**Background**
Research groups coat single 200 mm silicon wafers with films a few nanometres thick by thermal atomic layer deposition: vapours enter an evacuated chamber in turn and react on the wafer. Their laboratories are shared and short of floor. They need a compact, floor-standing, hand-loaded system with its own pumps, gas supply and controls.

**Goals**
- Wafer temperatures up to 350 °C; base pressure below 1e-5 mbar.
- At least 30 nm of alumina an hour, even to within 5% across the wafer.
- Two liquid precursors and water, at least 40 ml of each, warmed up to 80 °C; one reactant gas.
- At least 80 mm of clear height for loading by hand, reached within 2 minutes of the command to vent.
- A view of the wafer, and a spare CF40 port.

**Constraints**
- Floor space 800 x 800 mm, with everything that stands out of the cabinet. Around it are 900 mm of free floor, into which doors and the screen may reach.
- Mass up to 260 kg; it must roll into place.
- The screen is a given touch-screen computer, 505 x 355 x 50 mm, 6.3 kg, VESA 100. It must stand a downward pull of 50 N at its edge.
- Someone may lean on the open chamber's lid with 130 N at its front edge. The lid may move only while both of the operator's hands are occupied.
- Services: 230 V single phase from a locking NEMA L6-30 outlet, at most 20 A; nitrogen at 1.4 bar and reactant gas on 1/4 in face seals; compressed air at 6 bar by 6 mm hose; building exhaust of 100 m³/h in 50 mm duct; pump exhaust on KF25.
- Some precursors ignite in air. Leaks must be drawn off, and the reactive gases must shut if exhaust, power or air fails, or the chamber is open.
- Twenty systems a year. This is a mid-priced research tool: cost matters, but less than safety and clean films.

## Design

**What the brief really loads**

The largest force is the atmosphere. On a lid sealed at 346 mm diameter it is 0.101 N/mm² x 94,000 mm² = 9.5 kN. The next problem is a heavy, hot lid that a user leans on. The third is chemistry: vapours must stay warm, lines must have no stagnant pockets, and a leak must end in the exhaust.

**Stacking the machine under the wafer**

Frame, gas panel and electrics need a cabinet 660 mm square. A vane pump 230 mm wide beside it would make 890 mm, over the 800 mm limit, so the pump goes inside, on rubber mounts at the bottom. The chamber sits on the deck at 1,337 mm. Spool, gate valve and turbo pump hang below it, down to about 900 mm. The gas box fills the front behind the door, and the electrics tray faces the right panel, so that opening the door leaves it covered. The price is a high loading edge, 1,510 mm above the floor. Shorter users can't see over it: the buyer must be asked whether a step will do.

In front of the chamber, the screen would block the window and the loading. It hangs on an arm at the right rear corner.

**A lid that rises level**

A hinged lid is simpler, but it would turn an underside at 120 °C towards the user and drag its seals sideways near the hinge. I lift the lid level by 100 mm instead.

An electric screw would work, but compressed air is already there for the valves. A 40 mm cylinder at 5.5 bar gives 1,257 mm² x 0.55 = 690 N against an estimated moving weight of 260 N. Air only raises the lid; it sinks by its weight, so a trapped hand meets 260 N and not the cylinder's force as well. A spring-applied rod lock holds it if air fails. The two hand buttons sit on opposite sides, 648 mm apart.

The lid's centre is 246 mm ahead of the guide rods. With 19 kg there and 130 N at the front edge, the moment is 46 + 56 = 102 N m. Bushing centres 62 mm apart on two 20 mm rods share this at about 825 N each, below the usual static rating of about 1.4 kN.

Guides can't be square enough to seat a big O-ring evenly. The lid therefore hangs in a yoke on two pivots and settles flat from front to rear. Two jack screws, set with the lid seated, carry it level when it rises.

**Bringing gas into a moving lid**

Flexible hoses would need heating along their length and would flex at every loading. I run the gases up through the chamber wall and across the rim instead. Four crossings of 4.6 mm bore lie on a 161 mm radius, inside the lid seal, so a leaking crossing can't open to the room. Their O-rings stand 0.5 mm proud and are squeezed by 25% when the vacuum draws the lid down. Pressed-in keepers stop the rising lid from pulling them out.

Precursor, water and reactant stay apart until the inlet block on the lid. They then pass a 16 mm throat and a showerhead with 90 holes of 2 mm. Vent gas has its own crossing and enters around the showerhead.

**Chamber and platen**

Chamber and lid are 6061 aluminium, which spreads heat well and machines fast. Taken as 20.5 mm thick throughout, as it is at the pump port's recess, the floor sees 1.24 x 0.101 x (152.5/20.5)² = 7 MPa. Three times that at the port's edge is still below a tenth of yield. The lid, at least 40 mm thick between its pockets, sees about 2.3 MPa. Aluminium is too soft for a CF knife edge, so the spare port is a 316L flange bolted on over an O-ring.

Six 150 W cartridges heat the wall and a 400 W ring heats the lid. The platen is three aluminium plates brazed around a 1,200 W element, with a 201 mm pocket. Its weak path is downward: a hot stem would cook its seal. The neck is therefore a tube of 25 x 22 mm, 45 mm long. From 400 °C to a floor at 120 °C it passes 170 W/m K x 111 mm² x 280 K / 45 mm, about 117 W. Brazing and heat soften the alloy. The neck carries some 3 kg, or 0.3 MPa, and the air inside it adds a hoop stress of 0.101 x 11 / 1.5 = 0.7 MPa; its creep is to be tested.

**Keeping dangerous vapours in**

Three bottles, each 34 mm in bore and 55 mm deep inside, hold 50 ml. Their pulse valves sit on a heated aluminium block, and carrier nitrogen sweeps each valve and the reactant line. Bottles and valves are in a stainless box on the building exhaust, with its own hinged door.

The gas valves are shut by springs. The supply of those for precursors, water and reactant is cut by an open lid or front door, lost draught, or more than 8 mbar in the chamber. A relief valve opens at 10 mbar over atmosphere and blows into the gas box. The lid would lift at 19 kg x 9.81 / 0.094 m², about 20 mbar.

**Making twenty a year**

No moulds or dies pay at this volume, except a simple vacuum-forming tool for the pump's drip tray.

- Frame: 304 square tube, 40 x 3 mm, sawn, drilled and TIG-welded. Closed tubes need vent holes.
- Sheet parts: laser-cut and folded; the chamber's guard is rolled and has welded feet. Tray and gas panel are made 3 mm narrower than their rooms and shimmed, because a welded frame is never exact.
- Chamber, lid and lift: turned and milled. The long gas bores in the wall are gun-drilled.
- Gas lines: bent 316L tube, TIG-welded, orbitally where the welding head fits. No valve is welded in, so each can be replaced.

Pumps, valves, flow controllers, gauges, heaters, cylinder, bushings, casters, hinges and rail-mounted electrics are bought.

**Order of assembly**

1. Weld the frame; fit casters, shelf and deck.
2. Braze the platen, build the chamber around it and bolt it to the deck; screw down the guard round it.
3. Dress the lid, fit the lift, hang the lid, and set its jack screws with the lid seated.
4. Hang spool, gate valve and turbo pump; fit foreline and vane pump.
5. Fit the electrics tray, then the gas panel, built on the bench.
6. Fit bulkhead, arm, screen, hood, panels and door, with wiring and hoses.

**Check against the brief**

- Wafer at 350 °C: the platen is laid out for 400 °C; to be tested.
- Base pressure: 1e-6 mbar expected; to be tested.
- Growth: 0.11 nm a cycle x 360 cycles an hour = 40 nm; to be tested.
- Evenness within 5%: to be tested. The pump port is off centre, and much of the gas can pass the distributor plate through the wide gap around the stem, 4,790 mm² against 4,830 mm² in its holes; a split ring must narrow that gap.
- Liquids: met for volume, 50 ml each against 40 ml. Warming to 80 °C is to be tested; the jackets are meant for 90 °C. The precursor and water tubes on the lid are bare and need heated sleeves.
- Loading height: met against 80 mm, with 95 mm over the lid's locating pins and about 99 mm over the lid seal, less 1 mm of play in the yoke.
- Opening time: about 10.6 litres at 12 litres a minute is 53 s, plus 3 s of lift; to be tested. A hot platen must cool first, which misses the target: 3 kg of aluminium from 350 to 130 °C in 2 minutes is about 5 kW. The controls read its thermocouple and block the lift above 130 °C, because between a lid and wall at 120 °C the platen hardly cools further; may the buyer's 2 minutes start there?
- View and spare port: the port is met, a CF40 flange with a 35 mm bore; the view isn't shown yet. The window's axis is 6 mm above the wafer, so the view is shallow, and the chamber has no lamp of its own; one must be added at the window and tried.
- Floor: met for the cabinet, 703 x 717 mm of 800 x 800 mm with handle, stop button and swivelling casters. That leaves 83 mm behind for plugs and hoses, whose bends must still be laid out. The screen reaches about 740 mm past the right side and the open door about 580 mm forward, within the free 900 mm.
- Mass: 227 kg estimated; to be weighed. On three casters that is 76 kg each, against a rating of 100 kg.
- Screen pull: to be tested. The arm sinks to its stop first. Weight and pull then give about 85 N m, or 56 MPa at the root of the 25 mm steel spigot. The link under the arm then takes about 620 N in compression, and up to 620 x cos 15° / cos 47° = 880 N while the arm is still up. With pinned ends, a link of 16 x 4 mm would buckle at about 870 N. It is therefore 6 mm thick, for 870 x 1.5³ = 2,940 N, and leaves the gas spring 1 mm beside it.
- Leaning on the lid: to be tested. The bushings hold, as worked above, but the yoke's two pivot screws take about 1.4 kN each, 8 mm out from the bracket. That bends their M8 threads to about 360 MPa, too near the 450 MPa at which A2-70 steel yields, so they are of class 12.9, which yields at about 1,080 MPa.
- Two-hand control: missed if a button jams, as the lift's valve is fed through both buttons in series. It needs a type III two-hand relay to ISO 13851, whose place on the rails and wiring to buttons and board have still to be worked out; to be tested, also with a button jammed.
- Current: 16.7 A at 230 V and about 18 A at 253 V estimated, against 20 A. Platen, wall, lid and jackets take 2,680 W, or 11.7 A; pump, block heaters, heated sleeves and 24 V supply have still to be summed from their data sheets.
- Service connections: met, with an L6-30 inlet, two 1/4 in face seals, a 6 mm air fitting, a 50 mm duct and a KF25 flange.
- Gas safety: valves and interlocks are laid out for each case; every trip is to be tested.
- Drawing off leaks: missed in part. The gas box is exhausted, but the joints at the reactant inlet, under the chamber and on the lid lie outside it. They need covers joined to the same exhaust, whose draught must be worked out anew. The model that follows has neither these covers nor the two-hand relay nor a guard on the lid, and all three hold up its release. It also lacks the split ring, the sleeves for the lid's tubes and the window's lamp.
- Cost: not costed; parts and labour must be priced before release.

Weak spots remain. Lid and chamber wall are metal at 120 °C within reach, so users need gloves and a warning. A slotted steel guard stands 37 mm off the wall, open at the window, the spare port and the lift, its warmth to be tested; insulation would hold in the platen's heat, of which the stem alone brings 117 W. The lid is still bare: its guard has to be worked out together with the cover over its joints, and must bear a leaning hand. Gloves remain for the rim, the guard's openings and the lid's underside. The two levelling feet steady the cabinet but can't level it sideways. Trap, pump fluid and lid seal need renewing about twice a year.

design.py (build123d, millimetres) builds the pieces and their assembly, and ends with product, the parts list, where each made piece names the folder of its shop programs. Part 1 of 7:

FILE: design.py
"""Compact thermal atomic layer deposition system for single 200 mm wafers."""

import math
from collections import namedtuple

from build123d import *


ZERO = Vector(0, 0, 0)
RIGHT, BACK, UP = Vector(1, 0, 0), Vector(0, 1, 0), Vector(0, 0, 1)
LEFT, FRONT, DOWN = -RIGHT, -BACK, -UP


def both(size, middle=0):
    return middle - size, middle + size


def about(size, middle=0):
    return both(size / 2, middle)


def polar(r, angle, z=0):
    return Vector(r * math.cos(math.radians(angle)), r * math.sin(math.radians(angle)), z)


def circle_of(count, d, start=0, z=0):
    return [polar(d / 2, start + 360 * k / count, z) for k in range(count)]


def several(value):
    return list(value) if isinstance(value, (list, tuple, range)) else [value]


def grid(xs, ys, zs=0):
    return [Vector(x, y, z) for x in several(xs) for y in several(ys) for z in several(zs)]


def spaced(count, pitch, middle=0):
    return [middle + pitch * (k - (count - 1) / 2) for k in range(count)]


def shifted(points, by):
    return [point + by for point in several(points)]


def at(point, way=UP, x=None):
    """The place of a piece whose z axis points that way."""
    x = x or (BACK if abs(way.X) > 0.999 else RIGHT - way * way.X)
    return Plane(point, x, way).location


def on(points, way=UP, x=None):
    return [at(point, way, x) for point in several(points)]


def within(places, inner):
    """Places or points of a piece, for each place of that piece."""
    return [(place * Pos(p)).position if isinstance(p, Vector) else place * p for place in several(places) for p in several(inner)]


def spot(place, x=0, y=0, z=0):
    return (place * Pos(x, y, z)).position


def aim(place, way=UP):
    return spot(place, *way) - place.position


# ---------------------------------------------------------------- threads and fits
PITCH = {3: 0.5, 4: 0.7, 5: 0.8, 6: 1, 8: 1.25, 10: 1.5, 12: 1.75}
CLEAR = {3: 3.4, 4: 4.5, 5: 5.5, 6: 6.6, 8: 9, 10: 11, 12: 13.5}
CAP_HEAD = {3: 5.5, 4: 7, 5: 8.5, 6: 10, 8: 13, 10: 16}
BUTTON_HEAD = {3: 5.7, 4: 7.6, 5: 9.5, 6: 10.5, 8: 14}
NUT = {4: (7, 3.2), 5: (8, 4.7), 6: (10, 5.2), 8: (13, 6.8), 10: (16, 8.4), 12: (18, 10.8)}  # across flats, height
WASHER = {4: (4.3, 9, 0.8), 5: (5.3, 10, 1), 6: (6.4, 12, 1.6), 8: (8.4, 16, 1.6), 12: (13, 24, 2.5)}
CLINCH = {4: (5.4, 7.9), 5: (6.4, 8.7)}  # hole, body
CLINCH_STANDOFF_D = 4.2
PRESS, SLIP, LEAD_IN = 0.02, 0.05, 0.5

# ---------------------------------------------------------------- frame, deck and door
FOOTPRINT, FRAME_LOW, FRAME_TOP = 660, 120, 1330
TUBE, TUBE_WALL, TUBE_R = 40, 3, 4
OUTER, INNER, CORNER = FOOTPRINT / 2, FOOTPRINT / 2 - TUBE, (FOOTPRINT - TUBE) / 2
LATCH_POST, PLAIN_POST, HINGE_POST, TRAY_POST = POSTS = grid(both(CORNER), both(CORNER))
LOW_RAIL_Z, TOP_RAIL_Z, OPENING = FRAME_LOW + TUBE / 2, FRAME_TOP - TUBE / 2, (FRAME_LOW + TUBE, FRAME_TOP - TUBE)
DECK_RAIL_YS, PUMP_RAIL_YS, REAR_RAIL_Z = (-160, 190), (-180, 60), 600
CAP_T, WELD_VENT = 2, 4
STRIP, STRIP_HOLES, STRIP_FACE, BULKHEAD_Y = (540, 24, 3), spaced(3, 250), 324, 297
DECK, PLATE_T, SKIN_T = 648, 6, 1
DECK_Z = FRAME_TOP + PLATE_T + SKIN_T
RAIL_HOLES = spaced(3, 200)
DECK_SCREWS = grid(RAIL_HOLES, both(CORNER)) + grid(both(CORNER), RAIL_HOLES)
GROMMET_HOLE, DECK_CABLE = 16, Vector(250, CORNER)
SHELF_T, SHELF_SCREW_X = 3, 300
SHELF_Z = OPENING[0] + SHELF_T
CASTER_PAD, CASTER_PLATE, CASTER_HOLES = (96, 8), (70, 3), grid(both(27), both(27))
CASTERS = grid(both(280), both(280), FRAME_LOW - CASTER_PAD[1])
WHEEL_D, WHEEL_W, TRAIL, CASTER_HEADINGS = 80, 32, 28, (-45, -60, -60, -60)
AXLE = Vector(TRAIL, 0, WHEEL_D / 2 - CASTERS[0].Z)
FORKS = [Pos(point) * Rot(Z=heading) for point, heading in zip(CASTERS, CASTER_HEADINGS)]
FOOT_D, FOOT_L, FOOT_LIFT = 36, 126, 42
FEET = grid(0, both(CORNER), FRAME_LOW)
PANEL_GAP, DOOR_T = 2, 6
DOOR_W, DOOR_H, DOOR_Z = 2 * (INNER - PANEL_GAP), OPENING[1] - OPENING[0] - 2 * PANEL_GAP, sum(OPENING) / 2
HINGE, HINGE_T, HINGE_HOLE = 62, 6, 18
HINGES = grid(INNER - PANEL_GAP / 2, -OUTER - HINGE_T, spaced(3, 500, DOOR_Z))
DOOR_LEAF_SCREWS, POST_LEAF_SCREWS = [within(on(HINGES), grid(x, 0, both(HINGE_HOLE))) for x in both(HINGE_HOLE)]
HANDLE, HANDLE_SPAN = Vector(-245, -OUTER, DOOR_Z), 132
HANDLE_HOLES = grid(0, 0, about(HANDLE_SPAN))
CATCH, CATCH_HOLES = (14, 24, 44), grid(0, 14, both(15))
STRIKE, STRIKE_ZS = (24, 110, 1.5), (260, 1200)
CATCHES, DOOR_SENSOR = grid(-INNER, STRIKE[2] - STRIP_FACE, [z - 28 for z in STRIKE_ZS]), Vector(-INNER, 3 - STRIP_FACE, STRIKE_ZS[1] + 28)

# ---------------------------------------------------------------- gas and vacuum standards
GAS_TUBE, GAS_WALL, GAS_BORE, GAS_BEND, GAS_SOCKET = 6.35, 0.9, 4.6, 14, (6.4, 3)
SEAL_THREAD, SEAL_PITCH, SEAL_NOSE, SEAL_L, SEAL_BEAD, SEAL_FLATS = 14.29, 1.411, (12.2, 4.8), 15.7, (7.85, 0.4), 19.05  # face seal 1/4
GASKET, GLAND_L = (5.6, 11.9, 0.7), 15
BOSS_THREAD, BOSS_PITCH, BOSS_L, BOSS_HEX = 11.11, 1.27, 9, 8  # 7/16-20 with O-ring
LONG_HEX = 26  # under the chamber the hexagons reach through the deck, for the second spanner
FITTING_BODY, FITTING_ARM = 8, 10.4  # miniature butt-weld elbows and tees
CF_D, CF_T, CF_HOLE, CF_BOLTS, CF_RECESS, CF_KNIFE, CF_TIP, CF_FLOOR, CF_SLOT = 70, 12.7, 6.7, circle_of(6, 58.7), 48.3, 41.9, 0.65, 1.2, (2, 1)  # CF40
CF_GASKET = (37, CF_RECESS - 0.15, 2)
ISO63_D, ISO63_T, ISO63_BORE, ISO63_RECESS, ISO63_BOLTS, RING_WEB = 130, 12, 70, 4.5, circle_of(4, 110, 45), 3.9  # ISO-F63

# ---------------------------------------------------------------- chamber
AXIS, CHAMBER_D, CHAMBER_H = Vector(0, -60), 375, 170
CHAMBER_BORE, FLOOR_T = 305, 25
INSULATOR_D, INSULATOR_H, INSULATOR_SPIGOT, HEAVY_WASHER = 25, 3, (13, 6), (8.4, 21, 4)
CHAMBER = AXIS + UP * (DECK_Z + INSULATOR_H)
RIM = CHAMBER + UP * CHAMBER_H
CHAMBER_BOLTS, CHAMBER_EARTH = grid(both(50), both(160)), Vector(-48, 0)
PUMP_PORT, PUMP_PORT_D = Vector(80, 60), 63
# The gas crossings lie inside the lid seal: the lid's weight alone seals the chamber, the vacuum then shuts the crossings, and none can open to the room
RIM_PORTS, LID_PORTS = [[polar(r, angle) for angle in (190, 166, 148, -12)] for r in (161, 176)]  # precursor, reactant, water, vent; in the rim, and in the lid's top
KEEPER_SEAT, KEEPER_FLARE, KEEPER_SUNK = (7, 8), 7.8, 0.15
LID_PINS, LID_PIN, LID_PIN_SEAT = circle_of(2, 364, 120), (5, 16), 11
DOVETAIL_ENTRY, DOVETAIL_ENTRY_D, DOVETAIL_ROOT, DOVETAIL_DEPTH, DOVETAIL_ANGLE = BACK * 173, 10, 9.5, 4.1, 60
HEATER_ANGLES, HEATER_R, HEATER_D, HEATER_L, COLD_END, HEATER_SCREW_Z = range(0, 360, 60), 170, 10, 76, 4, 28
WALL_HEATERS = [polar(HEATER_R, angle) for angle in HEATER_ANGLES]
WALL_PROBE, WALL_THERMOSTAT, PROBE_D, WELL_D, PROBE_L = BACK * HEATER_R, FRONT * HEATER_R, 3, 3.1, 30
WINDOW, WINDOW_FLAT, WINDOW_BORE, WINDOW_SCREWS = Vector(0, -185, 124), both(26), 20, grid(both(18), both(18))
QUARTZ_D, QUARTZ_SEAT_D, QUARTZ_T, CUSHION_T, RETAINER, RETAINER_FLARE = 32, 32.4, 5, 1, (50, 50, 10), 3
SIDE_PORT, SIDE_BORE, SIDE_SEAT_D = Vector(183, 0, 115), 35, 71
PLUG_ANGLE, PLUG_SEAT_D, NIPPLE_ANGLE, NIPPLE_SEAT_D, SNIFF_D = 257, 24, 178, 12, 3
PLUG, NIPPLE = polar(186.5, PLUG_ANGLE, WINDOW.Z), polar(186.5, NIPPLE_ANGLE, 144)
SNIFF_MOUTH, SNIFF_END = polar(182, NIPPLE_ANGLE, CHAMBER_H + 1), polar(177, NIPPLE_ANGLE, NIPPLE.Z)
WALL_GUARD, GUARD_FEET = (450, 1.5, CHAMBER_H + INSULATOR_H - 5), (30, 150, 225, 315)  # bore, thickness, height; angles
GUARD_HOLES, GUARD_SLOTS = [polar(238, angle) for angle in GUARD_FEET], (*range(132, 262, 6), *range(282, 346, 6), *range(378, 410, 6))

# ---------------------------------------------------------------- platen and distributor
STEM_SPIGOT_D, STEM_SPIGOT_L, STEM_FLANGE_D, STEM_FLANGE_T, STEM_BORE = 36, 22, 78, 18, 22
STEM_NECK, STEM_COLLAR = (25, 45), (50, 4)
STEM_SCREWS, STEM_THREAD_L, STEM_H = circle_of(4, 49, 45), 12, STEM_FLANGE_T + STEM_NECK[1] + STEM_COLLAR[1]
PLATEN_D, PLATEN_PLATES, PLATEN_PIN, PLATEN_PINS, WELD_PLAY = 225, (8, 8, 10), (4, 16), grid(both(106), 0), 0.1
POCKET_D, POCKET_DEPTH, TWEEZER_SLOT = 201, 0.5, (44, 8, 2)  # wafer pocket 200
PLATEN_ZS = [FLOOR_T + STEM_H + sum(PLATEN_PLATES[:k]) for k in range(4)]
# The element is brazed into the half-round grooves of core and top, filled from the foil between them, with its ends open and its pins bare; end seals and leads go on after brazing and ageing.
ELEMENT_D, ELEMENT_GROOVE, ELEMENT_R, ELEMENT_ENDS, ELEMENT_OUT = 5.9, 6, 75, grid(0, both(6.5)), 8
ELEMENT_Z, ELEMENT_PIN, END_SEAL_L, CORE_BORE = PLATEN_ZS[2], (2.5, 10), 18, 26
PLATEN_WELLS, WELL_DEPTH, PROBE_CLAMP = grid(both(7.5), 0), 7, (64, 4)  # one well for control, one for the limit controller
DISTRIBUTOR, STANDOFFS, STANDOFF_D, STANDOFF_L = (82, 300, 2), circle_of(3, 240, 90), 10, 40

# ---------------------------------------------------------------- lid
LID_T, LID_RISE, LID_BLEND = 63, 100, 2.5
LID_FLAT, LID_LIP, LID_PORT_DEPTH = 173.5, 4.5, 18  # the lip carries the seal face on under the yoke's flat
LID_PASSAGES = [(low + DOWN, high + UP * (LID_T - LID_PORT_DEPTH + 2)) for low, high in zip(RIM_PORTS, LID_PORTS)]
LID = RIM + UP * LID_RISE
LID_TOP = LID + UP * LID_T
SHOWER_D, SHOWER_T, PLENUM_D, PLENUM_H, SHOWER_HOLE_D, PURGE_GAP, THROAT_D = 264, 14, 222, 6, 2, (278, 10), 16
SHOWER_SCREWS, SHOWER_COUNTERBORE = circle_of(8, 244, 22.5), (10, 6)
COVER_POCKET, COVER_T, COVER_SCREWS = (236, 84), 6, circle_of(8, 212)
HEATER_POCKET, LID_HEATER_T, LID_GLAND, LEAD_POST, GLAND_OUTLET = (185, 103), 3, polar(80, 160), (14, 14), Vector(0, 18, 16)
LID_PROBES, LID_THERMOSTAT, LID_EARTH = [polar(106, angle) for angle in (120, 60)], polar(106, 30), Vector(20, 150)
INLET_D, INLET_H, INLET_FLANGE_D, INLET_FLANGE_T, INLET_SCREWS = 52, 48, 76, 8, circle_of(4, 65, 30)
MIXER_D, MIXER_H, INLET_SOCKETS, LID_TUBE_HS = 36, 12, [polar(14, angle) for angle in (286, 166, 46)], (78, 72, 72)
PURGE_PORTS, PURGE_H, TUBE_FOOT, FOOT_SCREWS = [LID_PORTS[3], polar(135.5, -35)], 34, (16, 30, 7), grid(0, both(10.5))
TUBE_FEET = [at(LID_TOP + port, UP, port.normalized()) for port in PURGE_PORTS]
LID_CONNECTORS, CHAMBER_CONNECTORS = on(shifted(LID_PORTS[:3], LID_TOP)), on(shifted(RIM_PORTS, CHAMBER), DOWN)
LID_SEALS, CHAMBER_SEALS = within(LID_CONNECTORS, Pos(Z=BOSS_HEX + SEAL_L)), within(CHAMBER_CONNECTORS, Pos(Z=LONG_HEX + SEAL_L))


def weld_end(seal):
    """Where the tube begins, behind gasket and gland, on a male face seal."""
    return spot(seal, z=GASKET[2] + GLAND_L)


def arch(start, end, z):
    return [start, Vector(start.X, start.Y, z), Vector(end.X, end.Y, z), end]


GAS_LINES = {f"{gas} lid tube": arch(weld_end(seal), LID_TOP + socket + UP * (INLET_H - GAS_SOCKET[1]), LID_TOP.Z + height)
             for gas, seal, socket, height in zip(("Precursor", "Reactant", "Water"), LID_SEALS, INLET_SOCKETS, LID_TUBE_HS)}
GAS_LINES["Purge tube"] = arch(*within(TUBE_FEET, UP * (TUBE_FOOT[2] - GAS_SOCKET[1])), LID_TOP.Z + PURGE_H)

# ---------------------------------------------------------------- lid lift
BRACKET_W, BRACKET_T = 120, 20
LIFT, LIFT_TOP, LIFT_LOW, LIFT_W, LIFT_BLOCK_T, LIFT_REAR, LIFT_BACK_T = Vector(0, 186), 1280, 975, 170, 25, 30, 10
LIFT_PAD, LIFT_BOLTS = (LIFT_W, 48, OPENING[1] - LIFT_TOP), grid(both(73), both(11))
BACK_SCREW_XS, GUIDES, GUIDE_D, GUIDE_SOCKET, GUIDE_COUNTERBORE = both(32), grid(both(50), 0), 20, 8, (15, 9)
GUIDE_Z = LIFT_LOW + LIFT_BLOCK_T - GUIDE_SOCKET
GUIDE_L = LIFT_TOP - LIFT_BLOCK_T + GUIDE_SOCKET - GUIDE_Z
BACK_SCREWS = grid(BACK_SCREW_XS, LIFT_REAR + LIFT_BACK_T, (LIFT_BLOCK_T / 2, LIFT_TOP - LIFT_LOW - LIFT_BLOCK_T / 2))
BUSHING_D, BUSHING_L, BUSHING_SUNK, CIRCLIP_GROOVE, CIRCLIP_T = 32, 42, 4, (33.7, 1.3), 1.2
LANTERN_L, LANTERN_BORE, LANTERN_GROOVE, LANTERN_HOLE = 19.8, 22, (28, 6), 3
CARRIAGE_W, CARRIAGE_T, CARRIAGE_H, ROD_HOLE, ROD_WELL, ROD_FLOOR = 160, 52, 112, 13.5, 28, 7
CARRIAGE_BOLTS, DOWELS, DOWEL_D = grid(both(24), 0, both(38, CARRIAGE_H / 2)), grid(both(24), 0, CARRIAGE_H / 2), 6
CYLINDER, CYLINDER_NOSE, CYLINDER_SCREWS, PISTON, ROD_OUT = (54, 310), 35, grid(both(19), both(19)), (40, 20, 110), 155  # ISO 15552, 40 x 125
CYLINDER_PORTS = grid(0, -CYLINDER[0] / 2, (-40, -290))  # the rod lock, and the room under the piston; the room over it only breathes
CARRIAGE = LIFT + UP * (LIFT_LOW + ROD_OUT + WASHER[12][2])
BRACKET = CARRIAGE + FRONT * (CARRIAGE_T / 2 + BRACKET_T)
BRACKET_SLOT, SLOT_R, TRIM_T, TRIM_LIP = ((-BRACKET_W / 2 - 28, BRACKET_W / 2 + 6), (BRACKET.Y - 6, BRACKET.Y + BRACKET_T + 6)), 8, 1.5, 3
LID_SENSOR, SENSOR_L, SENSOR_GAP, TARGET_H = Vector(-71, -14), 62, 1, 5.3  # the sensor looks at the head of a steel screw: 1 away under vacuum, 2 with the lid on its seal
PORT_THREAD, PORT_PITCH, PORT_L, THROTTLE = 13.16, 1.337, 8, (22, 30, 22)  # G1/4
# The lid hangs in a yoke, so that it settles flat on its seal whatever the guides' error; jack screws, run up to touch with the lid seated, carry it while it is raised
LID_BOLTS, LID_PAD_T, YOKE_T, YOKE_ZS, YOKE_GAP, YOKE_EAR, LID_WASHER = grid(both(26), 0, (18, 44)), 6, 19, (5, 59), 0.5, 15, (8.4, 18, 2.6)
YOKE_PIVOT, YOKE_PIN, YOKE_BORE, JACKS, LID_FLOAT = Vector(0, BRACKET.Y + BRACKET_T / 2, LID.Z + 45), 10, 12, grid(both(49), 0, LID.Z + 12), 4.2
YOKE = LID + BACK * (LID_FLAT + LID_PAD_T)

# ---------------------------------------------------------------- pump stack and foreline
KF, KF_RECESS, KF_RIM, KF_ARM, STUB_L = {16: (30, 17.2, 20, 16), 25: (40, 26.2, 28, 24)}, 2.5, 3, 50, 35  # flange, recess, tube, bore
PUSH_IN = 14  # an air fitting stands out so far
RELIEF_OUTLET = Vector(0, 12, 33)  # the valve opens at 10 mbar, half of what lifts the lid, and blows into the exhausted gas box
SPOOL_D, SPOOL_L, SPOOL_PORT, SPOOL = 76, 200, 32 + STUB_L, CHAMBER + PUMP_PORT + DOWN * RING_WEB
ROUGHING_PORT, GAUGE_PORTS = (FRONT, 150), [(LEFT, 95), (RIGHT, 95), (BACK, 95)]  # way, and depth under the upper face
GATE, GATE_T, GATE_STROKE, GATE_AIR = SPOOL + DOWN * (SPOOL_L + RING_WEB), 70, 80, Vector(-200, -25, -35)
TURBO, TURBO_D, TURBO_H, TURBO_PORT, TURBO_SOCKET = GATE + DOWN * (GATE_T + RING_WEB), 88, 160, Vector(-90, 0, -110), Vector(0, 75, -160)
VALVE_STROKE, VALVE_AIR = 12, Vector(0, 27, 50)
BELLOWS_L, BELLOWS_WALL, TRAP_D, TRAP_L, FORE_BEND = 100, 0.3, 80, 180, 56
MOUNT_D, MOUNT_H, PUMP_FEET_SPAN, PUMP_FOOT_T, PUMP_PORT_H = 30, 25, 200, 5, 245
PUMP = Vector(40, sum(PUMP_RAIL_YS) / 2, SHELF_Z + MOUNT_H)
PUMP_FEET, PUMP_LEAD = grid(about(PUMP_FEET_SPAN, PUMP.X), PUMP_RAIL_YS), Vector(45, 170, 185)
DRIP_FLOOR, DRIP_H, DRIP_T = (150, 400), 18, 2
STAY_Z, STAY_W, STAY_T, STAY_CAP_T, STAY_SCREW_YS, CAP_SCREW_YS = 700, 50, 15, 20, both(14), both(19.5)
EXHAUST_L, COLLAR_AT, COLLAR_T, COLLAR_D, COLLAR_SCREWS, EXHAUST_HOSE_L = 62, 25, 6, 64, circle_of(4, 54, 45), 330
EXHAUST = Vector(-5, BULKHEAD_Y - COLLAR_T - COLLAR_AT, 520)


def beyond(face, length=0):
    """The far face of a straight part of that length, clamped to this flange."""
    return face * Pos(Z=RING_WEB + length)


def angle_valve_on(face):
    return at(beyond(face, KF_ARM).position, UP, -aim(face))


SPOOL_FACES = [at(SPOOL + way * SPOOL_PORT + DOWN * depth, way, UP) for way, depth in (ROUGHING_PORT, *GAUGE_PORTS)]
TURBO_FACE = at(TURBO + TURBO_PORT, LEFT, DOWN)
ANGLE_VALVES = [angle_valve_on(SPOOL_FACES[0]), angle_valve_on(TURBO_FACE)]
ROUGHING_OUT, BACKING_OUT = [at(spot(valve, z=-KF_ARM), DOWN, LEFT) for valve in ANGLE_VALVES]
TRAP_OUT, BELLOWS_OUT = beyond(ROUGHING_OUT, TRAP_L), beyond(BACKING_OUT, BELLOWS_L)
PUMP_IN, PUMP_OUT = [at(Vector(x, TRAP_OUT.position.Y, PUMP.Z + PUMP_PORT_H), UP, way) for x, way in ((SPOOL.X, RIGHT), (EXHAUST.X, LEFT))]
TEE_IN = beyond(PUMP_IN, BELLOWS_L)
TEE_MIDDLE, TEE_TOP = beyond(TEE_IN, KF_ARM).position, beyond(TEE_IN, 2 * KF_ARM)
BACKING_KNEE = Vector(*tuple(BELLOWS_OUT.position)[:2], TEE_MIDDLE.Z)
BRANCH_WAY = (BACKING_KNEE - TEE_MIDDLE).normalized()
TEE_BRANCH = at(TEE_MIDDLE + BRANCH_WAY * KF_ARM, BRANCH_WAY, UP)
BACKING_START, ROUGHING_START = beyond(BELLOWS_OUT, STUB_L).position, beyond(TEE_TOP, STUB_L).position
BACKING_ROUTE = shifted([BACKING_START, BACKING_KNEE, beyond(TEE_BRANCH, STUB_L).position], -BACKING_START)
HOSE_OUT = at(EXHAUST + FRONT * RING_WEB, BACK, LEFT)
FILTER_OUT = HOSE_OUT * Pos(Z=-EXHAUST_HOSE_L - RING_WEB)
KF25_JOINTS = [SPOOL_FACES[0], ROUGHING_OUT, TRAP_OUT, TURBO_FACE, BACKING_OUT, BELLOWS_OUT, TEE_TOP, TEE_BRANCH, TEE_IN, PUMP_IN, PUMP_OUT, FILTER_OUT, HOSE_OUT]
ISO_JOINTS = [SPOOL, GATE, TURBO]

# ---------------------------------------------------------------- gas box
SHEET_T, TRAY_X, BULKHEAD_T = 2, 200, 3
SHIM = (14, 24, 3)  # tray and gas panel are so much narrower than their rooms; peeled shims take up what the folds and the welded frame leave
TRAY_FACE, BULKHEAD_FACE = TRAY_X + SHEET_T, BULKHEAD_Y + BULKHEAD_T
BOX_BACK, BOX_FRONT, BOX_ZS, BOX_LIP = -172, -313, (480, 1140), 20  # the panel's inner face, and the face of its lips
BOX_XS, BOX_SCREW_YS, BOX_SCREW_ZS = (SHIM[2] + SHEET_T / 2 - INNER, TRAY_X - SHEET_T / 2), (-299, -274), spaced(3, 250, sum(BOX_ZS) / 2)
BOX_WALL_ZS = BOX_ZS[0] - 1, BOX_ZS[1] + 1  # back and sides come within 1 of the hood's floor and roof; the lips end short of its bends
BOX_MIDDLE = Vector(sum(BOX_XS) / 2, BOX_FRONT - SHEET_T, sum(BOX_ZS) / 2)
GAS_PANEL_LINE = [(x, y + SHEET_T / 2) for x, y in ((BOX_XS[0] + BOX_LIP, BOX_FRONT), (BOX_XS[0], BOX_FRONT), (BOX_XS[0], BOX_BACK),
                                                    (BOX_XS[1], BOX_BACK), (BOX_XS[1], BOX_FRONT), (BOX_XS[1] - BOX_LIP, BOX_FRONT))]
HOOD_LINE = [(y - SHEET_T / 2, z) for y, z in ((BOX_BACK + 3, BOX_ZS[0] - 3), (BOX_FRONT, BOX_ZS[0] - 3), (BOX_FRONT, BOX_ZS[1] + 3), (BOX_BACK + 3, BOX_ZS[1] + 3))]
HOOD_SCREWS = shifted(grid(about(BOX_XS[1] - BOX_XS[0] - 24), 0, both(290)), BOX_MIDDLE)
BOX_OPENING, GAS_DOOR, GAS_DOOR_SWING = (424, 560), (440, 576, SHEET_T), 164.5
GAS_HINGE_L, GAS_LEAF, GAS_KNUCKLE, LATCH_CUP, LATCH_AT, LATCH_REACH = 60, (16.5, 1.5), 6.8, (44, 14), Vector(-182, 60), 36
GAS_HINGES = shifted(grid(GAS_DOOR[0] / 2 + 4, -SHEET_T - GAS_LEAF[1], spaced(3, 215)), BOX_MIDDLE)
GAS_LATCH, RELIEF_UNION = at(BOX_MIDDLE, FRONT) * Pos(LATCH_AT + UP * SHEET_T), Vector(140, BOX_BACK + SHEET_T, 1110)
DUCT_D, DUCT_WALL, DUCT, DUCT_FLANGE, DUCT_SCREWS = 50, 1.5, Vector(-180, BOX_BACK + SHEET_T, 525), (70, 70, 3), grid(both(27), both(27))
FLOW_AXIS, VALVE_BODY, VALVE_FEET, ACTUATOR, VALVE_LIFT = 12.7, 27, [Vector(-8, -8), Vector(8, 8)], (34, 65), 1
VALVE_TIP, ACTUATOR_AIR = VALVE_BODY / 2 + SEAL_L, 52
MFC_L, MFC_H, MFC_FEET, MFC_SOCKET = 124, 105, [Vector(-34.5, -9), Vector(34.5, 9)], Vector(-38, 0, 65)
# Each pulse valve has three face seals and a plate of its own, and comes off the heated block to the front; the two cartridges draw out upward.
PULSE_XS, VALVE_PLATE, VALVE_PLATE_SCREWS = (-194, -90, 42), (50, 44, 8), [Vector(-19.5, 17), Vector(19.5, -17)]  # two precursors, water
BLOCK_X, BLOCK_T, BLOCK_H, BLOCK_HEATER, BLOCK_HEATER_XS, PAD = (-222, 78), 20, 44, (8, 50), (-142, 2), (24, 40, 4)
BLOCK, BLOCK_SCREWS, BLOCK_WELLS = Vector(0, BOX_BACK - PAD[2], 1020), grid(PULSE_XS[::2], 0, both(13)), grid(BLOCK_X[1], -BLOCK_T / 2, both(11))
BLOCK_BORES, BLOCK_SET_SCREWS = grid(BLOCK_HEATER_XS, -BLOCK_T / 2, BLOCK_H / 2), grid(BLOCK_HEATER_XS, -BLOCK_T, 15)
LINE_Y, PULSE_Y, CARRIER_LINK_L, SUPPLY_Z = BOX_BACK - FLOW_AXIS, BLOCK.Y - BLOCK_T - VALVE_PLATE[2] - FLOW_AXIS, 30, 450
PULSE_VALVES, VALVE_PLATES = grid(PULSE_XS, PULSE_Y, BLOCK.Z), on(grid(PULSE_XS, BLOCK.Y - BLOCK_T, BLOCK.Z), FRONT)
PULSE_OUTS, PULSE_INS, PULSE_FEEDS = [on(shifted(PULSE_VALVES, way * VALVE_TIP), way) for way in (LEFT, RIGHT, DOWN)]
LINE_VALVES = on(grid((-248, -40, 90, 160), LINE_Y, 820), FRONT, UP)  # reactant, two carriers, vent
MFCS = within(LINE_VALVES[:3], Pos(X=-VALVE_TIP - 2 * (GASKET[2] + GLAND_L) - CARRIER_LINK_L - MFC_L / 2))
PULSE_FEET = [Vector(p.X, FLOW_AXIS, p.Y) for p in VALVE_FEET]
VALVE_OUTS, VALVE_INS = on(within(LINE_VALVES, RIGHT * VALVE_TIP)), on(within(LINE_VALVES, LEFT * VALVE_TIP), DOWN)
MFC_OUTS, MFC_INS = on(within(MFCS, RIGHT * MFC_L / 2)), on(within(MFCS, LEFT * MFC_L / 2), DOWN)
MANIFOLD, MANIFOLD_X, MANIFOLD_BORE, MANIFOLD_OUTLET, MANIFOLD_SCREWS = 25.4, (-65, 175), (GAS_BORE, 230), 4.2, grid((-20, 125), 12.7)
MANIFOLD_AT = Vector(0, LINE_Y, weld_end(MFC_INS[0]).Z + GAS_SOCKET[1] - MANIFOLD / 2)
UNIONS, UNION_NECK = on(grid((LINE_VALVES[0].position.X, -110), BULKHEAD_FACE, SUPPLY_Z), BACK), 10  # reactant, nitrogen
UNION_INS = within(UNIONS, Pos(Z=-UNION_NECK - SEAL_L) * Rot(X=180))
BOTTLE_VALVE_L, BOTTLE_TURNS = 70, 1.5
BOTTLE_VALVES = shifted(PULSE_VALVES, DOWN * (VALVE_TIP + GASKET[2] + BOTTLE_VALVE_L / 2))
BOTTLES = shifted(BOTTLE_VALVES, DOWN * (BOTTLE_VALVE_L / 2 + GASKET[2]))
BOTTLE_D, BOTTLE_BORE, BOTTLE_L, BOTTLE_FLOOR, BOTTLE_CAP, BOTTLE_NECK, BOTTLE_FLATS, SEAL_RELIEF, JACKET = 38, 34, 94, 3, 33, 25, 16, (12, 3), (52, 6)  # 50 ml
VALVE_JACKET = (23, 44, 82)  # its two shells keep hand valve, nuts and cap 20 K above a bottle at 90 C
SLEEVE_D, VENT_ORIFICE = 16, 0.8  # the orifice holds the vent to 12 standard litres a minute


def riser(start, z, seal):
    end = weld_end(seal)
    return [*start, Vector(start[-1].X, start[-1].Y, z), Vector(end.X, end.Y, z), end]


def supply(start, seal):
    end = weld_end(seal)
    return [*start, Vector(end.X, LINE_Y, end.Z), end]


def carrier(start, elbow):
    end = spot(elbow, z=FITTING_ARM)
    return [start, start + UP * 25, end + DOWN * 50, end]


# The water's carrier divides at one tee and joins the reactant line at the other, just behind its valve: so all three lines are swept.
ELBOWS = [at(weld_end(seal) + aim(seal) * FITTING_ARM, way, -aim(seal)) for seals, way in ((PULSE_OUTS[::2], UP), (PULSE_INS[1:], DOWN)) for seal in seals]
TEES = [at(weld_end(seal) + UP * FITTING_ARM, UP, way) for seal, way in ((VALVE_OUTS[2], LEFT), (VALVE_OUTS[0], RIGHT))]
GAS_LINES |= {
    "Precursor riser": riser([spot(ELBOWS[0], z=FITTING_ARM)], 1200, CHAMBER_SEALS[0]), "Water riser": riser([spot(ELBOWS[1], z=FITTING_ARM)], 1172, CHAMBER_SEALS[2]),
    "Reactant riser": riser([spot(TEES[1], z=FITTING_ARM)], 1225, CHAMBER_SEALS[1]), "Vent riser": riser([weld_end(VALVE_OUTS[3])], 1200, CHAMBER_SEALS[3]),
    "Carrier tube": carrier(weld_end(VALVE_OUTS[1]), ELBOWS[2]), "Water carrier": carrier(spot(TEES[0], z=FITTING_ARM), ELBOWS[3]),
    "Sweep tube": [spot(TEES[0], FITTING_ARM), *arch(*within(TEES, RIGHT * 35), 975), spot(TEES[1], FITTING_ARM)],
    "Reactant supply": supply([weld_end(MFC_INS[0])], UNION_INS[0]),
    "Nitrogen supply": supply([MANIFOLD_AT + RIGHT * x for x in (MANIFOLD_X[0] + GAS_SOCKET[1], UNIONS[1].position.X)], UNION_INS[1])}
GAS_ROUTES = {name: shifted(corners, -corners[0]) for name, corners in GAS_LINES.items()}

# ---------------------------------------------------------------- screen and its arm
ARM_POST, POST_W, POST_R, POST_H = Vector(244, 250, FRAME_TOP), 44, 2, 189
GUSSET_T, SPIGOT_FLANGE_D, SPIGOT_FLANGE_T, SPIGOT_SCREWS = 8, 78, PLATE_T + SKIN_T, circle_of(4, 60, 45)
SPIGOT_D, SPIGOT_H, SPIGOT_GROOVE, POST_BORE, POST_BUSH_L, THRUST_T = 25, 112, (21, 7, 60), 28, 25, 3
POST_Z0, SWING, SWING_PIN_D, SWING_PIN_R, SWING_SLOT_H = SPIGOT_FLANGE_T + 0.5, 30, 5, 18, 5.5
SWING_PIN_ANGLES = (90, 270)  # two opposite pins end the swing together
SWING_PINS = [polar(SWING_PIN_R, angle) for angle in SWING_PIN_ANGLES]
ARM_L, ARM_W, ARM_H, ARM_WALL, ARM_ABOVE, ARM_SLOPE, ARM_LOW = 450, 50, 65, 3, 17, 47, 15
ARM_NOTCHES, NOTCH_R, TONGUE_W, KNUCKLE_BACK, KNUCKLE_DROP = (20, ARM_L - 50), 7, 42, 24, 59
PIVOT_D, PIVOT_HOLE, PIVOT_BORE, SLOT_PLAY = 8, 8.1, 10, 0.4
LINK_DROP, LINK_W, LINK_T, LINK_Y, LINK_EYE, SPRING_EYE, SPRING_AT = 35, 16, 6, 15, 8.03, 8, (250, 0, -10)
KNUCKLE_BOLTS, KNUCKLE_COUNTERBORE = grid(0, both(11), -17), (11, 10)
SHOULDER = ARM_POST + Vector(POST_W / 2 + KNUCKLE_BACK, 0, POST_H - ARM_ABOVE)
ARM = Pos(SHOULDER) * Rot(Y=-ARM_SLOPE)
WRIST = spot(ARM, ARM_L)
LUG_W, LUG_NOSE, TILT_RANGE, TILT = 30, 16, 15, WRIST + Vector(76, -42, -33)
MOUNT_W, MOUNT_T, EAR_T, EAR_R, FRICTION_T, VESA = 120, 6, 8, 12, WASHER[8][2], grid(both(50), both(50))  # VESA 100
SCREEN, SCREEN_TOP, DISPLAY, DISPLAY_DROP, CHIN = (505, 50, 355), 1958, (436, 240), 36, (490, 8, 54)
POWER_KEY = 41, 28  # from the lower left corner
SCREEN_BACK = TILT + FRONT * (LUG_NOSE + MOUNT_T)
SCREEN_SOCKET = Vector(130, 0, -20)


def sloped(along, above, slope=ARM_SLOPE):
    """x and z of a place that is given along and above a sloping line."""
    return tuple(polar(along, slope) + polar(above, slope + 90))[:2]


KNUCKLE_SLOT = [(x, z - LINK_DROP) for x, z in (sloped(along, LINK_W / 2 + 1) for along in (-36, 36))]
HEAD_SLOT = [(x, z - LINK_DROP) for x, z in (sloped(along, LINK_W / 2 + 1, -45) for along in (-29, 29))]

# ---------------------------------------------------------------- panels, electrics and air
TRAY_ZS, TRAY_SCREW_X, TRAY_SCREW_ZS = (400, 1160), 300, spaced(3, 340, 780)
TRAY_YS = SHEET_T / 2 - INNER, INNER - SHIM[2] - SHEET_T / 2
TRAY_LINE = [(TRAY_SCREW_X + 8, TRAY_YS[0]), *[(TRAY_X + SHEET_T / 2, y) for y in TRAY_YS], (TRAY_SCREW_X + 8, TRAY_YS[1])]
BUSHING = (26, 32, 36)  # bore, hole, rim
BOX_BUSHINGS, TRAY_BUSHINGS = grid(TRAY_FACE, -225, (560, 980)), [Vector(TRAY_FACE, -30, 790), Vector(TRAY_FACE, 210, 790)]
RAIL_W, RAIL_H = 35, 7.5  # top-hat rail
RAILS, RAIL_HOLES_BY_LENGTH = [(550, 10, 440), (780, 110, 130), (1010, 10, 440)], {440: spaced(3, 170), 130: both(53)}  # height, middle, length
RAIL_SCREWS = [Vector(TRAY_FACE + 1, middle + y, z) for z, middle, length in RAILS for y in RAIL_HOLES_BY_LENGTH[length]]
RAIL_UNITS = {  # rail, y, width, height, depth
    "Earth terminals": (0, 197, 60, 50, 45), "Main breaker": (0, 140, 36, 85, 70), "Control breaker": (0, 95, 36, 85, 70), "Pump breaker": (0, 50, 36, 85, 70),
    "Contactor": (0, -5, 45, 85, 80), "Pump relay": (0, -60, 22, 85, 80), "Power supply": (0, -150, 60, 125, 105),
    "Safety relay": (1, 80, 45, 95, 100), "Fuse module": (1, 140, 60, 85, 70),
    "Gas heat controller": (2, -130, 110, 100, 100), "Chamber heat controller": (2, -10, 110, 100, 100), "Limit controller": (2, 75, 36, 90, 70), "Heater terminals": (2, 165, 120, 60, 50)}
STATIONS, BOX_VALVES = 13, 7
BOARD_SIZE, BOARD_R, BOARD_HOLES, BOARD_STANDOFF = (150, 130, 1.6), 3, grid(spaced(3, 70), both(60)), 8
BOARD = at(Vector(TRAY_X + BOARD_STANDOFF, -165, 785), RIGHT)
BOARD_PLUGS = {  # middle, turn, nets
    "J1": ((68, 28), 90, ["+24V", "0V"]),
    "J2": ((68, 2), 90, ["SAFE_24V", "AIR_24V", "PUMP_ON", "RS485_A", "RS485_B"]),
    "J3": ((35, -55), 0, [*[f"VALVE{k}" for k in range(1, STATIONS + 1)], "GAS_24V", "AIR_24V", "LIFT_24V"]),
    "J4": ((-20, -55), 0, ["AIR_24V", "LEFT_HAND", "LEFT_HAND", "LIFT_24V", "AIR_24V", "RIGHT_HAND"]),
    "J5": ((-68, 16), 270, [net for k in (1, 2, 3) for net in ("AUX_24V", "0V", f"SET{k}", f"FLOW{k}")]),
    "J6": ((-68, -25), 270, ["AUX_24V", "0V", "LID_SHUT", "LID_SHUT", "DRAUGHT", "DRAUGHT", "DOOR_SHUT"]),
    "J7": ((-20, 56), 180, ["AUX_24V", "0V", "PRESSURE", "0V", "DOOR_SHUT", "PUMPED"]),
    "J8": ((18, 56), 180, ["AUX_24V", "0V", "VACUUM", "VENTED"]),
    "J9": ((42, 56), 180, ["TURBO_ON", "TURBO_READY"])}
ISOLATOR, INLET, REGULATOR = on(grid((245, 155, -170), BULKHEAD_FACE, 280), BACK)
ISOLATOR_SCREWS, REGULATOR_SCREWS = grid(both(24), both(24)), grid(both(16), 0)
INLET_SCREWS_AT, INLET_CUTOUT, INLET_DEPTH = circle_of(3, 68, 90), 58, 55  # NEMA L6-30 flanged inlet
BANK, BANK_SIZE, BANK_SCREWS = Vector(-95, BOX_BACK + SHEET_T, 1112), (160, 45, 50), grid(both(72), 0, -15)
BANK_PORTS = grid(spaced(BOX_VALVES, 20, -5), 0, 3) + grid((-47, -36, -25, 50, 62), BANK_SIZE[1], -15)  # through the panel, and at the back
BANK_INLET, BANK_REACH = Vector(-BANK_SIZE[0] / 2, 34, -12), 24
DRAUGHT, DRAUGHT_SCREWS = Vector(-180, BOX_BACK + SHEET_T, 680), grid(both(20), 0)
PANEL_T, PANEL_RETURN = 1.5, 13
PANEL_LINE = [(side * (DOOR_W - PANEL_T) / 2, z) for side, z in ((-1, -PANEL_RETURN), (-1, PANEL_T / 2), (1, PANEL_T / 2), (1, -PANEL_RETURN))]
PANEL_FACE, BUTTON_HOLE, BUTTON_DEPTH, BUTTON_Z = STRIP_FACE + PANEL_T, 22.3, 40, 1215
# The buttons sit in tabs of the frame, and the side panels come off over them.
BUTTON_TAB_W, BUTTON_TAB_ZS, FLUSH_PASS, MUSHROOM_PASS = 66, (-30, OPENING[1] - STRIP[1] - BUTTON_Z), 32, 44
HAND_BUTTONS = [at(way * STRIP_FACE + Vector(0, -235, BUTTON_Z), way, UP.cross(way)) for way in (LEFT, RIGHT)]
STOP_BUTTON, RESET_BUTTON = on(grid(-STRIP_FACE, (-120, 90), BUTTON_Z), LEFT, FRONT)
BUTTON_BACKS = within([*HAND_BUTTONS, RESET_BUTTON, STOP_BUTTON], Pos(Z=-STRIP[2]))
FAN, FAN_SIZE, GUARD_T, FAN_SCREWS = at(Vector(125, STRIP_FACE, 1170), FRONT), (120, 120, 38), 1.6, grid(both(52.5), both(52.5))
FRAME_EARTH = Vector(TRAY_SCREW_X, INNER, 370)
EARTH_SCREWS = {"chamber": at(CHAMBER + CHAMBER_EARTH, DOWN), "lid": at(LID_TOP + LID_EARTH), "frame": at(FRAME_EARTH, FRONT), "bulkhead": at(Vector(100, BULKHEAD_Y, 290), FRONT)}
EARTH_STUDS = {  # on the sheet's far face; its thickness
    "Electrics tray": (at(Vector(TRAY_X, -200, 440), RIGHT), SHEET_T), "Gas panel": (at(Vector(150, BOX_BACK, 510), BACK), SHEET_T),
    "Left panel": (at(Vector(-PANEL_FACE, 200, 380), RIGHT), PANEL_T), "Right panel": (at(Vector(PANEL_FACE, 120, 330), LEFT), PANEL_T),
    "Rear panel": (at(Vector(120, PANEL_FACE, 720), FRONT), PANEL_T)}

# ---------------------------------------------------------------- what holds the wiring
TIE_HEIGHTS, TIE_SCREW, CLIP_BORE = {"Tie mount": 7, "Tie pillar": 22, "Tie pad": 5, "Lid clip": 2}, Vector(0, 10, 2), 10
Tie = namedtuple("Tie", "kind host place bundle")


def lane(name, kind, host, normal, along, points, bundle):
    """Holds in a row, named name1, name2 and so on, for a bundle of that diameter."""
    return {f"{name}{k}": Tie(kind, host, at(point, normal, along), bundle) for k, point in enumerate(several(points), 1)}


def tray_lane(name, along, ys, zs, bundle, normal=RIGHT, kind="Tie mount"):
    return lane(name, kind, "Electrics tray", normal, along, grid(TRAY_FACE if normal == RIGHT else TRAY_X, ys, zs), bundle)


def box_lane(name, along, xs, zs, bundle, normal=FRONT, kind="Tie mount"):
    return lane(name, kind, "Gas panel", normal, along, grid(xs, BOX_BACK + SHEET_T * (normal == BACK), zs), bundle)


def roof_lane(name, host, along, xs, ys, bundle):
    return lane(name, "Tie pad", host, DOWN, along, grid(xs, ys, FRAME_TOP if host == "Load plate" else OPENING[1]), bundle)


TIES = {
    **tray_lane("low", BACK, (235, 168, 118, 72, 25, -30, -105), 435, 10), **tray_lane("rise", UP, 268, (520, 700, 870), 7),
    **lane("wall", "Tie mount", "Bulkhead", FRONT, RIGHT, grid((150, 40, -220), BULKHEAD_Y, 370), 5),
    **lane("sill", "Tie pad", "Cross rail-3", FRONT, UP, Vector(120, INNER, REAR_RAIL_Z), 4),
    **tray_lane("mid", BACK, (-100, -30, 50, 112), 672, 6), **tray_lane("step", UP, 25, 780, 4), **tray_lane("high", BACK, (-70, -5, 55), 895, 5),
    **tray_lane("field", BACK, 190, 880, 10), **tray_lane("rear", UP, 250, (900, 1130), 9, LEFT),
    **roof_lane("aft", "Cable rail", RIGHT, (90, -70, -230), 303, 5), **roof_lane("side", "Top rail-2", BACK, -303, (220, 110, -70), 5),
    **lane("arm", "Tie mount", "Arm", BACK, aim(ARM, RIGHT), within(ARM, grid((90, 230, 370), ARM_W / 2, -20)), 6),
    **tray_lane("top", BACK, (-70, 35, 105), 1120, 7), **tray_lane("trunk", UP, 165, 1145, 14),
    **roof_lane("right", "Load plate", BACK, 235, (100, -40), 14), **roof_lane("beam", "Cross rail-1", RIGHT, (150, 40, -40, -150), DECK_RAIL_YS[0], 13),
    **roof_lane("left", "Load plate", BACK, -235, (-40, 60), CLIP_BORE), **lane("loop", "Tie pad", "Cross rail-2", FRONT, UP, Vector(-200, DECK_RAIL_YS[1] - TUBE / 2, TOP_RAIL_Z - 6), CLIP_BORE),
    **lane("lift", "Tie mount", "Lift bracket", LEFT, UP, grid(-BRACKET_W / 2, BRACKET.Y + 5, spaced(4, 110, 1355)), CLIP_BORE),
    **lane("lid", "Lid clip", "Lid", UP, BACK, LID_TOP + Vector(-40, 152), CLIP_BORE),
    **box_lane("hot", UP, 125, (900, 810), 7), **box_lane("bottles", RIGHT, (70, -60, -130), 755, 6, kind="Tie pillar"), **box_lane("sleeves", RIGHT, (90, -50, -185), 1070, 4),
    **tray_lane("flow", UP, -258, 690, 9, kind="Tie pad"), **box_lane("floor", RIGHT, (30, -140), 510, 6, kind="Tie pillar"),
    **tray_lane("hand", UP, -262, (900, 1120), 4, kind="Tie pad"), **tray_lane("gauge", UP, -115, (960, 1130), 4, LEFT), **tray_lane("pump", BACK, 70, 850, 4, LEFT),
    **lane("ram", "Tie pad", "Lift cylinder", BACK, RIGHT, LIFT + Vector(0, CYLINDER[0] / 2, 900), 3),
    **box_lane("back", RIGHT, (55, -40, -130, -215), 880, 8, BACK), **box_lane("head", UP, 10, (970, 1120), 4, BACK), **box_lane("door", UP, -255, (950, 1125), 4, BACK),
    **box_lane("air", UP, -272, (560, 770), 6, BACK), **lane("shelf", "Tie pad", "Shelf", UP, BACK, Vector(-272, 20, SHELF_Z), 6)}


def tie_places(kind):
    return [tie.place for tie in TIES.values() if tie.kind == kind]


def tie_screws(host):
    return [spot(tie.place, y=TIE_SCREW.Y) for tie in TIES.values() if tie.host == host and tie.kind != "Tie pad"]

# ---------------------------------------------------------------- standard parts
STANDARD = {
    "Weld nut": "ISO4032 M10",
    "Foot nut": "ISO4035 M10",
    "Caster screw": "ISO7380 M6x10",
    "Shelf screw": "ISO7380 M5x10",
    "Deck screw": "ISO10642 M5x12",
    "Hinge screw": "ISO10642 M5x12",
    "Door screw": "ISO10642 M5x16",
    "Handle screw": "ISO7380 M6x16",
    "Catch screw": "ISO7380 M4x20",
    "Chamber bolt": "ISO4762 M8x25",
    "Guard screw": "ISO7380 M5x8",
    "Lid seal": "ORING 340x5.3",
    "Rim seal": "ORING 7x2",
    "Lid pin": "ISO2338 5x16",
    "Heater screw": "ISO4762 M6x16",
    "Boss seal": "ORING 11.2x1.5",
    "Window seal": "ORING 24x2",
    "Window screw": "ISO7380 M4x20",
    "Port seal": "ORING 41x3",
    "Port bolt": "ISO4762 M6x40",
    "Platen pin": "ISO2338 4x16",
    "Stem seal": "ORING 58x3",
    "Stem screw": "ISO4762 M5x40",
    "Inlet seal": "ORING 45x3",
    "Inlet screw": "ISO4762 M5x16",
    "Foot seal": "ORING 7x2",
    "Foot screw": "ISO4762 M3x12",
    "Lid bolt": "ISO4762 M8x45",
    "Jack screw": "ISO4026 M8x30",
    "Jack nut": "ISO4035 M8",
    "Carriage bolt": "ISO4762 M8x35",
    "Carriage dowel": "ISO2338 6x30",
    "Rod washer": "ISO7089 M12",
    "Rod nut": "ISO4032 M12x1.25",
    "Sensor target": "ISO4017 M8x16",
    "Guide screw": "ISO4762 M8x25",
    "Back screw": "ISO4762 M6x20",
    "Lift bolt": "ISO4762 M8x25",
    "Cylinder screw": "ISO4762 M6x35",
    "Flange bolt": "ISO4017 M8x30",
    "Stay screw": "ISO7380 M5x12",
    "Stay cap screw": "ISO4762 M4x30",
    "Pump screw": "ISO4762 M6x12",
    "Nipple screw": "ISO7380 M4x8",
    "Box screw": "ISO7380 M5x10",
    "Sheet screw": "ISO7380 M4x6",
    "Duct screw": "ISO7380 M4x8",
    "Block screw": "ISO7380 M4x12",
    "Block set screw": "ISO4026 M4x6",
    "Pulse screw": "ISO10642 M4x12",
    "Valve plate screw": "ISO4762 M4x16",
    "Valve screw": "ISO7380 M4x8",
    "Spigot screw": "ISO10642 M6x16",
    "Swing pin": "ISO2338 5x12",
    "Knuckle bolt": "ISO4762 M6x45",
    "Pivot bolt": "ISO7380 M8x60",
    "Pivot nut": "ISO7040 M8",
    "Link pin": "ISO2338 8x40",
    "Spring pin": "ISO2338 8x50",
    "Tilt washer": "NYLON M8",
    "VESA screw": "ISO4762 M4x12",
    "Tray screw": "ISO7380 M5x10",
    "Rail screw": "ISO7380 M4x6",
    "Board standoff": "STANDOFF M3x8",
    "Board screw": "ISO7380 M3x6",
    "Bulkhead screw": "ISO7380 M5x8",
    "Service screw": "ISO7380 M4x8",
    "Bank screw": "ISO7380 M4x8",
    "Panel screw": "ISO7380 M5x8",
    "Fan screw": "ISO7380 M4x8",
    "Earth washer": "ISO7089 M5",
    "Earth screw": "ISO4762 M5x10",
    "Earth stud": "STUD M5x12",
    "Earth nut": "ISO4032 M5",
    "Tie screw": "ISO7380 M4x6",
}


# ================================================================ features
def block(xs, ys, zs, r=0, along=Axis.Z, mode=Mode.ADD):
    """A box between limits; r rounds its edges along one axis."""
    low, high = (Vector(*[pick(limits) for limits in (xs, ys, zs)]) for pick in (min, max))
    box = Solid.make_box(*(high - low), Plane(low))
    add(box.fillet(r, box.edges().filter_by(along)) if r else box, mode=mode)


def pocket(xs, ys, zs, r=0, along=Axis.Z):
    block(xs, ys, zs, r, along, Mode.SUBTRACT)


def boss(d, length, points=ZERO, way=UP, mode=Mode.ADD):
    with Locations(*on(points, way)):
        Cylinder(d / 2, length, align=(Align.CENTER, Align.CENTER, Align.MIN), mode=mode)


def bore(d, depth, points=ZERO, way=UP):
    boss(d, depth, points, way, Mode.SUBTRACT)


def slanted_bore(d, start, end):
    bore(d, (end - start).length, start, (end - start).normalized())


def outline(corners, plane=Plane.XY):
    """A sketch through corners (x, y) or (x, y, radius)."""
    with BuildSketch(plane) as sketch:
        points = [tuple(corner)[:2] for corner in corners]
        turn = sum(a[0] * b[1] - a[1] * b[0] for a, b in zip(points, points[1:] + points[:1]))
        Polygon(*points[::1 if turn > 0 else -1], align=None)
        for x, y, r in [corner for corner in corners if len(corner) == 3]:
            fillet(sketch.vertices().sort_by_distance((x, y, 0))[0], r)
    return sketch.sketch


def prism(corners, plane, limits, mode=Mode.ADD):
    extrude(outline(corners, plane.offset(min(limits))), max(limits) - min(limits), plane.z_dir, mode=mode)


def turned(corners, point=ZERO, way=UP, mode=Mode.ADD):
    """Revolves corners (diameter, height) or (diameter, height, radius) about the axis through the point."""
    place = Plane(at(point, way))
    section = outline([(d / 2, *rest) for d, *rest in corners], Plane(point, place.x_dir, -place.y_dir))
    revolve(section, Axis(point, way), mode=mode)


def hexagon(flats, length, points=ZERO, way=UP, mode=Mode.ADD):
    with BuildSketch(*[Plane(place) for place in on(points, way)]) as sketch:
        RegularPolygon(flats / 2, 6, major_radius=False)
    extrude(sketch.sketch, length, way, mode=mode)


def countersink(d, points, way=DOWN):
    with Locations(*on(points, way)):
        Cone(1.12 * d, d / 2, 0.62 * d, align=(Align.CENTER, Align.CENTER, Align.MIN), mode=Mode.SUBTRACT)


def folded(corners, t, plane, limits):
    """Sheet with right-angle bends of radius t, whose middle line runs through the corners."""
    points = [Vector(corner) for corner in corners]
    ways = [(b - a).normalized() for a, b in zip(points, points[1:])]
    sides = []
    for side in both(1):
        offsets = [UP.cross(way) * (side * t / 2) for way in ways]
        bends = [(*tuple(p + m + n)[:2], t if side * a.cross(b).Z > 0 else 2 * t) for p, m, n, a, b in zip(points[1:], offsets, offsets[1:], ways, ways[1:])]
        sides.append([tuple(points[0] + offsets[0])[:2], *bends, tuple(points[-1] + offsets[-1])[:2]])
    prism(sides[0] + sides[1][::-1], plane, limits)


def o_ring(name):
    return [float(size) for size in STANDARD[name.capitalize()].split()[1].split("x")]


def groove_sizes(name):
    """Outside, land and depth of the face groove that stretches this O-ring a little and squeezes it by a quarter."""
    inside, cord = o_ring(name)
    land = round(1.02 * inside, 1)
    return round(land + 2.7 * cord, 1), land, 0.75 * cord


def seal_groove(name, points=ZERO, way=UP):
    outside, land, depth = groove_sizes(name)
    for point in several(points):
        turned([(land, 0), (outside, 0), (outside, depth), (land, depth)], point, way, Mode.SUBTRACT)


def seated(name):
    """From a face, z pointing out of it, to the middle of the O-ring on its groove's floor."""
    return Pos(Z=o_ring(name)[1] / 2 - groove_sizes(name)[2])


# ================================================================ plain and standard parts
def make_ring(inside, outside, length):
    with BuildPart() as ring:
        turned([(inside, 0), (outside, 0), (outside, length), (inside, length)])
    return ring.part


def make_bent_tube(corners, d, wall, radius):
    with BuildPart() as tube:
        with BuildLine() as path:
            FilletPolyline(*corners, radius=radius) if len(corners) > 2 else Line(*corners)
        with BuildSketch(Plane(at(corners[0], (corners[1] - corners[0]).normalized()))):
            Circle(d / 2)
            if wall:
                Circle(d / 2 - wall, mode=Mode.SUBTRACT)
        sweep(path=path.wire())
    return tube.part
